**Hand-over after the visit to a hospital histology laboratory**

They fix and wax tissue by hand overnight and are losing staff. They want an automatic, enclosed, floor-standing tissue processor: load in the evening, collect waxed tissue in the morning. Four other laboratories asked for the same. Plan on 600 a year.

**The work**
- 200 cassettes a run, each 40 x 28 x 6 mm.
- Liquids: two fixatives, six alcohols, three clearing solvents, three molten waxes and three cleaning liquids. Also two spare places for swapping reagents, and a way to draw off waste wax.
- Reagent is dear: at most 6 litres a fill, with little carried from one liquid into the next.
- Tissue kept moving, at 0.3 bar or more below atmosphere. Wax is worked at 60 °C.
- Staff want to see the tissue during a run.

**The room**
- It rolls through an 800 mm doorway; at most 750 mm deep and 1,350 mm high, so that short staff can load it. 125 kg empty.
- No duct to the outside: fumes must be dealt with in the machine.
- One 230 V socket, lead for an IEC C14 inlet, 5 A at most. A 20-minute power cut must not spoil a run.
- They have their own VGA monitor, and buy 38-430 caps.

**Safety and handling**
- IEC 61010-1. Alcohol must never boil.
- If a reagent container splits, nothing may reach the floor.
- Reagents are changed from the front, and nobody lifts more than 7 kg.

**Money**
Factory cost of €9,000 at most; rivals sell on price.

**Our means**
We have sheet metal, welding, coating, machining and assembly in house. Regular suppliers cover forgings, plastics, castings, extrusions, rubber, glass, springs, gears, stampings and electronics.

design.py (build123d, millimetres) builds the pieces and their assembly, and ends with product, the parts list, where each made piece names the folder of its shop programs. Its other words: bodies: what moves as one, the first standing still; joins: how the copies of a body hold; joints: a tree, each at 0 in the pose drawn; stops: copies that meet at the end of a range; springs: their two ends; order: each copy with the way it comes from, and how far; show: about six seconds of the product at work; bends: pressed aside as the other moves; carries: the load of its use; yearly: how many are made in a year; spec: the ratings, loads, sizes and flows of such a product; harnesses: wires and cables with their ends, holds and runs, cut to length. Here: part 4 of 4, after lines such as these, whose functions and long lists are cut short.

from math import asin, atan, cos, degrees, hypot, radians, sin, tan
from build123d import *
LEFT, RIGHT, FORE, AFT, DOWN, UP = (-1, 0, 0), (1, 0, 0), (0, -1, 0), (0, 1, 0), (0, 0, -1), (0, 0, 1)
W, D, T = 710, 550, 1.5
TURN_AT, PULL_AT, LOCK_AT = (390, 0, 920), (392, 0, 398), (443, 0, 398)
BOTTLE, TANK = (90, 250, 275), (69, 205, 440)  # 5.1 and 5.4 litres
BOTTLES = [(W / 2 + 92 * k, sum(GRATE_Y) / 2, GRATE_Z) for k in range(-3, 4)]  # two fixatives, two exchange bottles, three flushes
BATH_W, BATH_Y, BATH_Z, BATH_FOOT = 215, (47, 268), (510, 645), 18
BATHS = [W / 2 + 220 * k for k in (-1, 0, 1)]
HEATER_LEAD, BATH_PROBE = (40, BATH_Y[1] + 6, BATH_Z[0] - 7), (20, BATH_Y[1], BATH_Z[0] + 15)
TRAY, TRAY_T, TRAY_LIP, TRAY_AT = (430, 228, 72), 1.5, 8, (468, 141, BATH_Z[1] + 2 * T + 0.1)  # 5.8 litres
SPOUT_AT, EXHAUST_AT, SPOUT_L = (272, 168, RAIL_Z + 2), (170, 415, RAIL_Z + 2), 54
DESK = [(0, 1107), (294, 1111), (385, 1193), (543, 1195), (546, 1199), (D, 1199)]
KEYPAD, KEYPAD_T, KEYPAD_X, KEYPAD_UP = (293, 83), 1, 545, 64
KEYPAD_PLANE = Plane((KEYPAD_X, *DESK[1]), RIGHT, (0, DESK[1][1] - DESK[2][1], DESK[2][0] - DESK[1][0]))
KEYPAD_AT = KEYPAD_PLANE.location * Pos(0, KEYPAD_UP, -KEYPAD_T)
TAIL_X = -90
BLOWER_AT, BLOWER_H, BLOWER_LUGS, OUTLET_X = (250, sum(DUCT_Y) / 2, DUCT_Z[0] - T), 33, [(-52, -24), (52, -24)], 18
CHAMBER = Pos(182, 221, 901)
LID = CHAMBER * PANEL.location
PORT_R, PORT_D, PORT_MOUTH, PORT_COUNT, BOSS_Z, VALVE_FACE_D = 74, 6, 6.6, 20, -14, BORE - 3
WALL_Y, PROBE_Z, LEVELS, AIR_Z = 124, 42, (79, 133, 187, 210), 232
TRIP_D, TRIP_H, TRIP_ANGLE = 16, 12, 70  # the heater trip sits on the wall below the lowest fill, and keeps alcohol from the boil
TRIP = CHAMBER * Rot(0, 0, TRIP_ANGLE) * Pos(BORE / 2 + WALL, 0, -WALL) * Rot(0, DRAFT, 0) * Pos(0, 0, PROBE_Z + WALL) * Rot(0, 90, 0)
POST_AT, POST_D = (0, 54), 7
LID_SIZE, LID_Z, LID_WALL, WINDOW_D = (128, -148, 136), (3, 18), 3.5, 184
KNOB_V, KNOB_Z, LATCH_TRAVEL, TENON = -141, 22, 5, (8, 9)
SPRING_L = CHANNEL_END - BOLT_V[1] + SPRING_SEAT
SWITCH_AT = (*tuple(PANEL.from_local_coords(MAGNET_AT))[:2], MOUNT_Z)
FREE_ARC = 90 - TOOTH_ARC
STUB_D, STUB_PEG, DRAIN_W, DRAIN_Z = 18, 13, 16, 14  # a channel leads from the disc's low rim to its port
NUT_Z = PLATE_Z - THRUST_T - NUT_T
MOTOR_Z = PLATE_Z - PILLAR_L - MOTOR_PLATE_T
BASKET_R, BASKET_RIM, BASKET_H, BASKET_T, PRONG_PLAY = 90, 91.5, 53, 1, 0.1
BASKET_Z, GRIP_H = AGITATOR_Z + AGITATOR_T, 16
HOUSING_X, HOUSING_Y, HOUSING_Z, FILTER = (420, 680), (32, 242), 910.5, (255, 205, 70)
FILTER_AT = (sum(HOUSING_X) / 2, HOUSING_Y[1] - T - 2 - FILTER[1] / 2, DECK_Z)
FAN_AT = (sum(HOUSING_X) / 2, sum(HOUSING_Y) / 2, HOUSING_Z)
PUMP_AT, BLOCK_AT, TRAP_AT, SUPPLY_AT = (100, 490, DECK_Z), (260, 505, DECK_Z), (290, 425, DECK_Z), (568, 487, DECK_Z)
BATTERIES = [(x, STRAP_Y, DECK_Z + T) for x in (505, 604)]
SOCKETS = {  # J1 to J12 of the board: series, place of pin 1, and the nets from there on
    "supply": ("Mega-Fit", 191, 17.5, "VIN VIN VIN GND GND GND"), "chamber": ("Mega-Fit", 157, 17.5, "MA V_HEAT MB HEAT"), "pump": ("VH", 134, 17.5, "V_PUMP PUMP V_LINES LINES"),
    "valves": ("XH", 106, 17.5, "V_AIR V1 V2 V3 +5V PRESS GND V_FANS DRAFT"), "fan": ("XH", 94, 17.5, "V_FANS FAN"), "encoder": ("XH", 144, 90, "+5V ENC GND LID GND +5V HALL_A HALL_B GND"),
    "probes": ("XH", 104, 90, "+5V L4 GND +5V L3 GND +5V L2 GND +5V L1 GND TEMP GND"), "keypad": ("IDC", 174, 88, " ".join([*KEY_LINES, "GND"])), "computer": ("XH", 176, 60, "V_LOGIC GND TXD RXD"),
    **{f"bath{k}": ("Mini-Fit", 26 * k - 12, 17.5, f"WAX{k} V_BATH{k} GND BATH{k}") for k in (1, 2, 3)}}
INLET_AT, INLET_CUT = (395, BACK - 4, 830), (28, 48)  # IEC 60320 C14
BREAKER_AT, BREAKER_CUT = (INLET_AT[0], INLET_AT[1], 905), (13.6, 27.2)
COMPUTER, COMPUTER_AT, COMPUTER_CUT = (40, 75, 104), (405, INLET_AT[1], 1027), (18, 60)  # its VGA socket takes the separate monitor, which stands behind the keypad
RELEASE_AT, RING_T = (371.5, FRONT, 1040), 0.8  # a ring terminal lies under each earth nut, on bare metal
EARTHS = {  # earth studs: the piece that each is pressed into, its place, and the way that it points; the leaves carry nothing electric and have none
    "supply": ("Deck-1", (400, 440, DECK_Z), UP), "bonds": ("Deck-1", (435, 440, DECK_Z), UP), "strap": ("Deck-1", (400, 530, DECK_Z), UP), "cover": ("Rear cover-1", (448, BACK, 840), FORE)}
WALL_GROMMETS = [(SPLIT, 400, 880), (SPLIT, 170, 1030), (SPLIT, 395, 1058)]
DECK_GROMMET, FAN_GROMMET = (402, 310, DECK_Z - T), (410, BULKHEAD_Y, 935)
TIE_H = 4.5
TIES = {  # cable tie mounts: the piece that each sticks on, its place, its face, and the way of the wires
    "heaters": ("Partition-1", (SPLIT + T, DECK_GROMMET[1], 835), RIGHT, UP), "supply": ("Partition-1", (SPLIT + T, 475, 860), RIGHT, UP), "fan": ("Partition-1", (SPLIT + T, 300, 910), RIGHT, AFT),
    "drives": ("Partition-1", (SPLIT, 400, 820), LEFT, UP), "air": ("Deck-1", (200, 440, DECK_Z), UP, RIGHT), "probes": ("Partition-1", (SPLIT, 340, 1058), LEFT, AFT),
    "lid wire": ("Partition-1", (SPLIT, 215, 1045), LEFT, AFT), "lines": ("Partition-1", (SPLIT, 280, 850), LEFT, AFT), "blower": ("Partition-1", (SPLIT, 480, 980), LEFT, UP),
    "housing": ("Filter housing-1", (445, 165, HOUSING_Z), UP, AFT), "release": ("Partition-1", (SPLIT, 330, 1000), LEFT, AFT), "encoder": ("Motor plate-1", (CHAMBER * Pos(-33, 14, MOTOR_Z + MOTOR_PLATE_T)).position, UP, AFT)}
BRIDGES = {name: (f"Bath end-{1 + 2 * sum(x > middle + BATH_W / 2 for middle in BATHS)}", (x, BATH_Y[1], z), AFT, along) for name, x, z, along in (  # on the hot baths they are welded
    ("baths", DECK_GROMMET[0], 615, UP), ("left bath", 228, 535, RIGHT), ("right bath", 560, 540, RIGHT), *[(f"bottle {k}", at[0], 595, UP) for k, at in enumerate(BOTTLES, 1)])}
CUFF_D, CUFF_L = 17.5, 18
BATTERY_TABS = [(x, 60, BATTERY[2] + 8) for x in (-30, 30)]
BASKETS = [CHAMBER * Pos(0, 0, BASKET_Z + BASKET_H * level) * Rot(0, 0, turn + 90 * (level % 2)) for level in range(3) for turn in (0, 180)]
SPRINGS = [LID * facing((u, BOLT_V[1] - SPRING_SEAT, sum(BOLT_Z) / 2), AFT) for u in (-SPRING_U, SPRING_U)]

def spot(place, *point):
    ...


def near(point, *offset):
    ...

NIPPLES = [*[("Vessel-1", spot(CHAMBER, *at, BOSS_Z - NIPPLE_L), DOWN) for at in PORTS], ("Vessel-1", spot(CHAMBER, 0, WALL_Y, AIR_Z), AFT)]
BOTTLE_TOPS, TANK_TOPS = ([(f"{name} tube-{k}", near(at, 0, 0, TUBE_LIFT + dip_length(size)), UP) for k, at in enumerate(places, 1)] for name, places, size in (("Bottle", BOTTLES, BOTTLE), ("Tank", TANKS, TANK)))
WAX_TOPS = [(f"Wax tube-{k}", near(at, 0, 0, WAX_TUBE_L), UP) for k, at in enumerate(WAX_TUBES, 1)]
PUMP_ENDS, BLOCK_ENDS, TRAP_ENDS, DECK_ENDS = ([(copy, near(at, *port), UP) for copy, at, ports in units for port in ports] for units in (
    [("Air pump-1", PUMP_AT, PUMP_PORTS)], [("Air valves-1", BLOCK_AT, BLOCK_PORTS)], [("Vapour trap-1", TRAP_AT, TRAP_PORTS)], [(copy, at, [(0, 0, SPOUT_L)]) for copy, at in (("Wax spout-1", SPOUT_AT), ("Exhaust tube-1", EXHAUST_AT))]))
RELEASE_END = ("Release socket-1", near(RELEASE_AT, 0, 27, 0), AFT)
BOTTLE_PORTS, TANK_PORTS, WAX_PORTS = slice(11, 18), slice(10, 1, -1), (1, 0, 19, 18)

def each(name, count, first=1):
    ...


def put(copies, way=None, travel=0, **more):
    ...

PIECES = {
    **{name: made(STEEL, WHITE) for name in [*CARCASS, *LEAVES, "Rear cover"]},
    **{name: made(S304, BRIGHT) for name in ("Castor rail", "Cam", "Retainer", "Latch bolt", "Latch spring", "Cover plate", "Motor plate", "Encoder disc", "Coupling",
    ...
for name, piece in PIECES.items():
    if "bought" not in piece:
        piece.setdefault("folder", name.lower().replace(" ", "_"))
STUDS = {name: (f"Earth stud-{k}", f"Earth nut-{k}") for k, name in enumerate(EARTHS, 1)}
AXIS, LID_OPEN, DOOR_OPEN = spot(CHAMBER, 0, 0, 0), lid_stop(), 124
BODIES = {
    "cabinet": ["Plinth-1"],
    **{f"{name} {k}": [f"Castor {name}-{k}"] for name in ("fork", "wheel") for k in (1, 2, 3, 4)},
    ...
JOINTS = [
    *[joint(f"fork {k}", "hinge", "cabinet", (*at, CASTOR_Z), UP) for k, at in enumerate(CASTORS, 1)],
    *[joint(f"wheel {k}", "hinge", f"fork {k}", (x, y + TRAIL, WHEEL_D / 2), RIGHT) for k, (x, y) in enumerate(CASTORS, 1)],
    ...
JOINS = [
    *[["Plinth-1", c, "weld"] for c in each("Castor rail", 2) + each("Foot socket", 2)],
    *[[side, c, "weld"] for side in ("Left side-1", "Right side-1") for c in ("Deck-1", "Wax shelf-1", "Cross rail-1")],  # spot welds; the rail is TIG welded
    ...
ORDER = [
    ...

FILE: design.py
    {"group": "filter door", "steps": [put("Filter door-1"), put(["Knob housing-1", "Door knob-1"], FORE, 40), put("Latch nut-1", AFT, 40)]},
    put("@filter door", FORE, 50), *[put(c, path=[(0, 15, 0), (18, 0, 0), (0, 0, 200)]) for c in ("Wave washer-1", "Cam-1")], put("Cam screw-1", path=[(0, 20, 0), (0, 0, 200)]),
    {"group": "right door", "steps": [put("Right door-1"), put("Door pull-1", FORE, 30), put(["Lock housing-1", "Lock plug-1"], FORE, 40), put("Latch nut-2", AFT, 40), put("Cam-2", AFT, 20), put("Cam screw-2", AFT, 20)]},
    put("@right door", path=[(0, -50, 0)]), put(each("Door spacer", 4), FORE, 30), put(each("Hinge rod", 2), UP, 1100), put(each("Rod nut", 2), path=[(0, 0, -20), (0, -30, 0)]),
    {"group": "top", "steps": [put("Top cover-1"), put("Keypad-1", tuple(KEYPAD_PLANE.z_dir), 30)]}, put("@top", path=[(0, 0, 22), (0, -9, 0), (0, 0, 100)]),
    *[step for k, x, front in ((1, 30, "Service panel-1"), (3, -30, "Filter door-1")) for step in (
        put(f"Top screw-{k}", path=[(0, 0, -70), (x, 0, 0), (0, -70, 0)], aside={front: (0, -200, 0)}), put(f"Top screw-{k + 1}", path=[(0, 0, -70), (x, 0, 0), (0, 160, 0)]))],
    put(each("Panel screw", 2), FORE, 40, aside={"Filter door-1": (0, -200, 0)}),
    put("Downdraft filter-1", UP, 130), put("Filter cover-1", UP, 30),
    {"group": "rear cover", "steps": [put("Rear cover-1"), put(STUDS["cover"][0], AFT, 20), put(STUDS["cover"][1], FORE, 20)]}, put("@rear cover", AFT, 30), put(each("Rear screw", 8) + each("Handle", 2), AFT, 30),
]


# ---- Wiring and hoses
def end(on, by, at, out, **more):
    return {"on": on, "by": by, "at": at, "out": out, **more}


def socket_of(name):
    return {"board": "Control board-1", "ref": f"J{list(SOCKETS).index(name) + 1}"}


def tie(name, bundle):
    piece, table = ("Tie mount", TIES) if name in TIES else ("Tie bridge", BRIDGES)
    _, at, face, along = table[name]
    return {"tie": f"{piece}-{list(table).index(name) + 1}", "at": tuple(Vector(at) + Vector(face) * (TIE_H + bundle / 2)), "along": along}


def breakout(at, along):
    return {"at": at, "along": along}


def pin_out(socket, far, size, *amps):
    """A wire from each pin of a board's socket to the far pin in the same place of the list; one current for all, or one for each."""
    colours = {"V_": "red", "VI": "red", "+5": "orange", "GN": "black"}
    return [[net, f"{socket}.{k + 1}", pin, f"{size} {colours.get(net[:2], 'white')}", amps[k % len(amps)]] for k, (net, pin) in enumerate(zip(SOCKETS[socket][3].split(), far.split()))]


def earth(name, out, **more):
    _, at, axis = EARTHS[name]
    return end(STUDS[name][0], "ring M4", at, out, row=axis, **more)


def terminals(y):
    """Neighbours on the power supply's finger-safe terminal block."""
    return end("Power supply-1", "ferrule", near(SUPPLY_AT, -108, y, 20), LEFT, row=FORE, pitch=9)


def harness(name, ends, runs, after="Wax tray-1", **more):
    return {"name": name, "after": after, "ends": ends, "runs": runs, **more}


def hose(name, a, b, way, kind="black FKM hose 10x7", d=10, **more):
    cable = {"kind": kind, "d": d, "from": "a", "to": "b"}
    return harness(name, {"a": end(a[0], "fitting", *a[1:]), "b": end(b[0], "fitting", *b[1:])}, [["a", *way, "b"]], cables=[cable], **more)


MAINS = {"L": "1 mm2 brown", "N": "1 mm2 blue", "PE": "1.5 mm2 green-yellow"}
PROBES = [(f"Level sensor-{k}", z) for k, z in enumerate(LEVELS, 1)][::-1] + [("Thermistor-1", PROBE_Z)]
WIRING = [
    harness("Mains", {"inlet": end("Mains inlet-1", "spade 4.8", near(INLET_AT, 0, -30, 0), FORE, row=UP, pitch=12), "psu": terminals(34), "stud": earth("supply", AFT), "bonds": earth("bonds", AFT)},
            [["inlet", 60, "a", 60, "psu"], ["a", 50, "stud"], ["a", 50, "bonds"]], holds={"a": breakout((415, 485, 785), FORE)},  # the mains stay in the dry bay
            wires=[*[[net, f"inlet.{k}", f"psu.{k}", MAINS[net], 4] for k, net in enumerate(("L", "N"), 1)], *[["PE", a, b, MAINS["PE"]] for a, b in (("inlet.3", "stud.1"), ("bonds.1", "psu.3"))]]),
    harness("Baths", {name: to for k, x in enumerate(BATHS, 1) for name, to in (
        (f"bath{k}", {**socket_of(f"bath{k}"), "keyed": "numbered"}), (f"mat{k}", end(f"Bath heater-{k}", "lead", near(HEATER_LEAD, x, 0, 0), AFT)), (f"ntc{k}", end(f"Bath probe-{k}", "lead", near(BATH_PROBE, x, 5, 0), AFT)))},
        [*[[f"bath{k}", 65, "a"] for k in (1, 2, 3)], {"via": ["a", 85, "heaters", 245, DECK_GROMMET, "baths", 60, "b"], "cover": "ties"}, ["b", 188, "left bath"], ["b", 170, "right bath"],
         ["left bath", 75, "mat1"], ["left bath", 85, "ntc1"], ["b", 70, "mat2"], ["b", 55, "ntc2"], ["right bath", 80, "mat3"], ["right bath", 45, "ntc3"]],
        holds={"a": breakout((405, DECK_GROMMET[1], 900), DOWN), "b": breakout((DECK_GROMMET[0], 284, 560), DOWN), **{name: tie(name, 8) for name in ("heaters", "baths")}, **{name: tie(name, 5) for name in ("left bath", "right bath")}},
        wires=[w for k in (1, 2, 3) for w in pin_out(f"bath{k}", f"ntc{k}.1 mat{k}.1 ntc{k}.2 mat{k}.2", "AWG18 PTFE", 0.01, 6.3, 0.01, 6.3)]),
    harness("Cover earth", {"deck": earth("strap", RIGHT), "cover": earth("cover", LEFT, after="@rear cover")}, [["deck", 150, "cover"]], wires=[["PE", "deck.1", "cover.1", MAINS["PE"]]]),
    harness("Supply", {"supply": socket_of("supply"), "psu": end("Power supply-1", "Mega-Fit 2x3", near(SUPPLY_AT, -98, -12, 48), LEFT, row=FORE)}, [["supply", 110, "tie", 125, "psu"]], holds={"tie": tie("supply", 10)},
            wires=pin_out("supply", " ".join(f"psu.{k}" for k in range(1, 7)), "AWG14", 11.5)),
    harness("Computer", {"computer": socket_of("computer"), "unit": end("Computer-1", "JST XH 4", near(COMPUTER_AT, COMPUTER[0] / 2, -55, -37), RIGHT, row=AFT)}, [["computer", 95, "unit"]],
            wires=pin_out("computer", "unit.1 unit.2 unit.3 unit.4", "AWG24", 0.35)),
    harness("Batteries", {"psu": terminals(-21), "breaker": end("Battery breaker-1", "spade 6.3", near(BREAKER_AT, 0, -30, 0), FORE, row=UP, pitch=12),
                          **{f"tab{2 * k + j}": end(f"Battery-{k + 1}", "spade 6.3", near(at, *tab), UP) for k, at in enumerate(BATTERIES) for j, tab in enumerate(BATTERY_TABS)}},
            [["psu", 150, "a"], ["breaker", 165, "a"], *[["a", length, f"tab{k}"] for k, length in enumerate((80, 65, 90, 150))]], holds={"a": breakout((520, 440, 880), RIGHT)},
            wires=[["B+", "psu.1", "tab0.1", "AWG12 red", 16], ["LINK1", "tab1.1", "breaker.1", "AWG12 blue", 16], ["LINK2", "breaker.2", "tab2.1", "AWG12 blue", 16], ["B-", "psu.2", "tab3.1", "AWG12 black", 16]]),
    harness("Fan", {"fan": socket_of("fan"), "unit": end("Fan-1", "lead", near(FAN_AT, -60, 0, 16), LEFT)}, [["fan", 85, "tie", 180, FAN_GROMMET, "housing", 60, "unit"]], holds={"tie": tie("fan", 3), "housing": tie("housing", 3)}, wires=pin_out("fan", "unit.1 unit.2", "AWG24", 0.25)),
    harness("Drives", {
        **{name: socket_of(name) for name in ("chamber", "pump", "valves")}, "motor": end("Gear motor-1", "spade 4.8", spot(CHAMBER, 0, 25, MOTOR_Z - 60), AFT, row=UP, pitch=10), "brushes": end("Brush plate-1", "solder", spot(CHAMBER, *POST_AT, -24), DOWN, row=RIGHT, pitch=3.5),
        "trip": end("Heater trip-1", "spade 6.3", spot(TRIP, 0, 0, TRIP_H), tuple(Plane(TRIP).z_dir), row=UP, pitch=10),
        "airpump": end("Air pump-1", "spade 4.8", near(PUMP_AT, 25, -27, 20), FORE, row=RIGHT, pitch=10), "block": end("Air valves-1", "JST XH 7", near(BLOCK_AT, -58, -10, 18), LEFT, row=AFT),
        "blower": end("Blower-1", "lead", near(BLOWER_AT, 47, 5, -20), RIGHT), "cuff5": end("Spout heater-1", "lead", near(SPOUT_AT, 0, CUFF_D / 2, 18), AFT),
        **{f"cuff{k}": end(f"Hose heater-{k}", "lead", near(NIPPLES[port][1], CUFF_D / 2, 0, 8), RIGHT) for k, port in enumerate(WAX_PORTS, 1)}},
        [["chamber", 70, "a", 115, WALL_GROMMETS[0], "drives", 35, "b", 200, spot(CHAMBER, 45, 88, -60), "c", 45, "brushes"], ["pump", 60, "a"], ["valves", 65, "a"], ["c", 115, "motor"], ["b", 220, "trip"],
         ["b", 155, (290, 398, 772), "air", 95, "airpump"], ["air", 80, "block"], ["b", 230, "up", 90, "blower"],
         ["b", 140, "lines", 85, "d"], *[["d", length, f"cuff{k}"] for k, length in enumerate((60, 46, 55, 75, 145), 1)]],
        holds={"a": breakout((395, 405, 900), DOWN), "b": breakout((335, 395, 790), LEFT), "c": breakout(spot(CHAMBER, 20, 55, -60), LEFT), "d": breakout((305, 215, 860), FORE),
               "drives": tie("drives", 10), "air": tie("air", 6), "up": tie("blower", 3), "lines": tie("lines", 4)},
        wires=[*pin_out("chamber", "motor.1 trip.1 motor.2 brushes.2", "AWG14", 1.5, 10), ["V_DISC", "trip.2", "brushes.1", "AWG14 red", 10],
               *pin_out("pump", "airpump.1 airpump.2 cuff1.1 cuff1.2", "AWG20", 0.9, 0.9, 2.3, 2.3),
               *[[net, f"cuff{k}.{pin}", f"cuff{k + 1}.{pin}", f"AWG22 {colour}", 1.8] for k in range(1, 5) for pin, net, colour in ((1, "V_LINES", "red"), (2, "LINES", "white"))],
               *pin_out("valves", " ".join(f"block.{k}" for k in range(1, 8)) + " blower.1 blower.2", "AWG24", 0.4)]),
    harness("Probes", {
        "probes": socket_of("probes"), "encoder": socket_of("encoder"), "slot": end("Slot sensor-1", "lead", spot(CHAMBER, -52, 0, NUT_Z - 8), DOWN), "lid": end("Lid switch-1", "lead", near(spot(CHAMBER, *SWITCH_AT), 0, 0, -16), DOWN),
        "hall": end("Gear motor-1", "lead", spot(CHAMBER, -25, 0, MOTOR_Z - 85), LEFT),
        **{f"p{k}": end(copy, "lead", spot(CHAMBER, 0, WALL_Y + 18, z), AFT) for k, (copy, z) in enumerate(PROBES)}},
        [["probes", 45, "a", 105, WALL_GROMMETS[2], "tie", 140, "b"], ["encoder", 50, "a"], ["tie", 130, "lid wire", 160, "lid"], *[["b", length, f"p{k}"] for k, length in enumerate((110, 95, 80, 105, 140))],
         {"via": ["b", 350, spot(CHAMBER, 20, 170, 0), spot(CHAMBER, -13, 80, -65), "plate", 65, "slot"], "cover": "ties"}, ["plate", 140, spot(CHAMBER, -54, -5, MOTOR_Z), "hall"]],
        holds={"a": breakout((392, 400, 1050), UP), "b": breakout(spot(CHAMBER, 60, 165, 140), LEFT), "tie": tie("probes", 6), "plate": tie("encoder", 2), "lid wire": tie("lid wire", 2)},
        wires=[*pin_out("probes", " ".join(f"p{k // 3}.{k % 3 + 1}" for k in range(14)), "AWG26", 0.02), *pin_out("encoder", "slot.1 slot.2 slot.3 lid.1 lid.2 hall.1 hall.2 hall.3 hall.4", "AWG26", 0.02)]),
    harness("Keypad", {"keypad": {**socket_of("keypad"), "exit": UP}, "tail": end("Keypad-1", "IDC 2x6", spot(KEYPAD_AT, TAIL_X, 0, -14), tuple(-KEYPAD_PLANE.z_dir), row=RIGHT, exit=tuple(-KEYPAD_PLANE.y_dir))},
            [{"via": ["keypad", 320, (378, 450, 1100), (KEYPAD_X + TAIL_X, 450, 1100), (KEYPAD_X + TAIL_X, 325, 1100), "tail"], "dressed": True}], after="@top", cables=[{"kind": "ribbon 12-way", "from": "keypad", "to": "tail"}]),
]

SHAFT_Y, BOTTLE_SLACK = 309, 760  # the gap between wax shelf and tanks; the hose that hangs there lets the dip tube be lifted out of a drawn bottle
HOSES = [
    *[hose(name, NIPPLES[port], top, way, "red heating sleeve on FKM hose 10x7", 13) for port, (name, top, way) in zip(WAX_PORTS, (  # each falls all the way
        ("Wax 1", WAX_TOPS[2], [365, (310, 268, 745), (430, 268, 722)]), ("Wax 2", WAX_TOPS[1], [212]), ("Wax 3", WAX_TOPS[0], [222]), ("Waste wax", DECK_ENDS[0], [95])))],
    *[hose(f"Tank {k}", port, top, [length, near(port[1], 0, 10, -120), near(top[1], 0, -15, 90)])
      for k, (port, top, length) in enumerate(zip(NIPPLES[TANK_PORTS], TANK_TOPS, (455, 430, 435, 455, 490, 530, 580, 630, 685)), 1)],
    *[hose(f"Bottle {k}", port, top, [length, near(port[1], 0, 10, -160), (min(top[1][0], port[1][0] - 15), 280, 690), "tie", BOTTLE_SLACK,
                                      *[(top[1][0] + side * dx, SHAFT_Y + dy, z) for dx, dy, z in ((-10, 5, 470), (-38, 8, 335), (0, 0, 285), (38, -8, 335))], near(top[1], side * 20, 90, 30)], holds={"tie": tie(f"bottle {k}", 10)})
      for k, (port, top, length, side) in enumerate(zip(NIPPLES[BOTTLE_PORTS], BOTTLE_TOPS, (360, 395, 480, 570, 650, 725, 795), [1] * 6 + [-1]), 1)],  # the last loop turns away from the side panel
    hose("Chamber air", NIPPLES[-1], TRAP_ENDS[0], [325]),
    hose("Trap air", TRAP_ENDS[1], BLOCK_ENDS[4], [230]), hose("Suction", BLOCK_ENDS[0], PUMP_ENDS[0], [210]), hose("Pressure", BLOCK_ENDS[1], PUMP_ENDS[1], [225]),
    hose("Exhaust", BLOCK_ENDS[2], DECK_ENDS[1], [205]),  # the pump breathes under the deck, from where the fan draws through the filters
    hose("Release", BLOCK_ENDS[3], RELEASE_END, [300, "tie", 305, WALL_GROMMETS[1]], holds={"tie": tie("release", 10)}),
]


def act(name, moves, span, grip, at, by, curve):
    return {"act": name, "joint": moves, "from": span[0], "to": span[1], "grip": grip, "at": at, "hold": "Plinth-1", "by": by, "curve": curve, "source": "worked"}


KNOB_AT = spot(LID, 0, KNOB_V, KNOB_Z + 12)
ACTS = [
    act("lid latch", "latch", (0, LATCH_TRAVEL), "Latch knob-1", KNOB_AT, [*each("Latch spring", 2), ["Latch bolt-1", "Vessel-1"]], [[0, 8], [LATCH_TRAVEL, 20]]),
    act("open the lid", "lid", (0, LID_OPEN), "Latch knob-1", KNOB_AT, [], [[0, 8], [45, 6], [100, 0], [LID_OPEN, -2]]),
    act("lift the basket lid", "basket lid", (0, 200), "Basket lid-1", spot(CHAMBER, BASKET_T / 2, 0, BASKET_Z + 3 * BASKET_H + GRIP_H - 4), [], [[0, 1.1], [200, 1.1]]),
    act("lift a basket", "top basket", (0, 130), "Basket band-6", spot(BASKETS[5], BASKET_R - BASKET_T / 2, 0, BASKET_H - 4), [], [[0, 2.3], [130, 2.3]]),
    act("close the lid", "lid", (LID_OPEN, 0), "Lid frame-1", spot(LID, 40, -125, LID_Z[1]), [["Lid seal-1", "Vessel-1"], "bending of the seal's thin lip"], [[LID_OPEN, 2], [100, 0], [45, -6], [1, -8], [0, 30]]),
    act("door", "right door", (0, 110), "Door pull-1", near(PULL_AT, 0, -1, 0), ["Catch magnet-2", ["Right door-1", "Catch magnet-2"], ["Right door-1", "Door washer-2"]], [[0, 20], [0.25, 9], [1, 2], [5, 0.2], [110, 0.1]]),
    act("pull out a bottle", "bottle", (0, 200), "Bottle-4", near(BOTTLES[3], 0, 2 - BOTTLE[1] / 2, BOTTLE[2] - 50), [["Bottle-4", "Bottle shelf-1"]], [[0, 15], [200, 12]]),
    act("drawer", "wax tray", (0, 280), "Wax tray-1", near(TRAY_AT, 0, 2 - TRAY[1] / 2, TRAY[2] - TRAY_T / 2), [["Wax tray-1", "Tray runner-1"], "its load of waste wax"], [[0, 14], [280, 11]]),
    act("slide out the bath cover", "bath cover", (0, 260), "Bath cover-1", (BATHS[0], BATH_Y[0] - 14 + T / 2, BATH_Z[1] - 17), [["Bath cover-1", "Wax bath-2"]], [[0, 12], [260, 10]]),
    act("turn the door knob", "door knob", (0, 90), "Door knob-1", near(TURN_AT, 8, -14, 0),
        ["Wave washer-1", ["Door knob-1", "Knob housing-1"], ["Cam-1", "Wave washer-1"], "Foam strip-2", ["Cam-1", "Partition-1"]], [[0, 250], [85, 250], [90, 140]]),
    act("pull out a filter", "filter", (0, 250), "Filter-2", near(FILTER_AT, 0, -FILTER[1] / 2 - 7, 1.5 * FILTER[2]), [["Filter-2", "Filter-1"], ["Filter-2", "Filter gasket-1"]], [[0, 35], [200, 8], [250, 5]]),
    act("pull the vacuum release", "release knob", (0, 25), "Release knob-1", near(RELEASE_AT, 0, -12, 0), ["O-ring in the bought socket"], [[0, 15], [9, 10], [11, 0], [25, 0]]),
]
# The 0.35 bar is a vacuum, under which the chamber fills; it drains by gravity and 0.05 bar, and the lid's lip lifts at about 0.13 bar
SPEC = {
    "size": [W, None, DESK[-1][1]], "grams": 112000, "volts": 230, "watts": 900, "range_c": [15, 65], "bar": 0.35, "acts": ACTS,
    "hot": {"Disc heater-1": 90, **dict.fromkeys(each("Bath heater", 3), 74), **dict.fromkeys([*each("Hose heater", 4), "Spout heater-1"], 65)},
    "mates": [["Bottle-1", "38-430 neck"], ["Cap-1", "38-430 cap"]],
    "wetted": [f"{name}-1" for name in ("Vessel", "Valve disc", "Rim ring", "Port stub", "Port seal", "Agitator", "Basket floor", "Basket band", "Window", "Lid seal", "Hollow shaft", "Bottle", "Tank", "Tank tube", "Wax bath")],
    "meets": ["water", "formalin", "ethanol", "xylene", "paraffin wax"],
    "flows": [{"of": "ethanol", "bar": 0.35, "in": near(NIPPLES[0][1], 0, 0, 3), "out": spot(CHAMBER, PORT_R, 0, DRAIN_Z - 1), "open": {"valve": 0}, "shut": {"valve": 180 / PORT_COUNT}, "bore": PORT_D}],
    "loads": [{"in": "Vessel-1", "bar": 0.35}, {"joint": "agitator", "newton_metres": 15}],
}

product = {
    "name": "Enclosed tissue processor",
    "yearly": 600,
    "pieces": PIECES, "bodies": BODIES, "joins": JOINS, "joints": JOINTS, "order": ORDER, "harnesses": WIRING + HOSES,
    "stops": [*[{"joint": "agitator", "at": at, "between": ["Coupling-1", "Hollow shaft-1"]} for at in (-FREE_ARC, FREE_ARC)],
              *[{"joint": "latch", "at": at, "between": ["Latch slider-1", "Lid frame-1"]} for at in (0, LATCH_TRAVEL)],
              {"joint": "lid", "at": LID_OPEN, "between": ["Lid frame-1", "Top cover-1"]}],
    "spec": SPEC, "carries": [{"on": each("Tank", 9), "newtons": 370}, {"on": ["Bottle shelf-1"], "newtons": 350}, {"on": each("Wax bath", 3), "newtons": 140}],
    "bends": [["Lid seal-1", "Vessel-1"]],
    "springs": [{"copy": copy, "from": ["latch", spot(at, 0, 0, 0)], "to": ["lid", spot(at, 0, 0, SPRING_L)]} for copy, at in zip(each("Latch spring", 2), SPRINGS)],
    "show": [{"move": {"latch": LATCH_TRAVEL}, "seconds": 0.4}, {"move": {"lid": LID_OPEN}, "seconds": 1}, {"move": {"agitator": -FREE_ARC}, "seconds": 0.6}, {"move": {"agitator": FREE_ARC}, "seconds": 1},
             {"move": {"valve": 72}, "seconds": 0.7}, {"move": {"door knob": 90}, "seconds": 0.3}, {"move": {"right door": 110, "filter door": 110}, "seconds": 0.7}, {"move": {"left door": 110}, "seconds": 0.6},
             {"move": {"lid": 0}, "seconds": 0.8}, {"move": {"latch": 0}, "seconds": 0.2}],
}
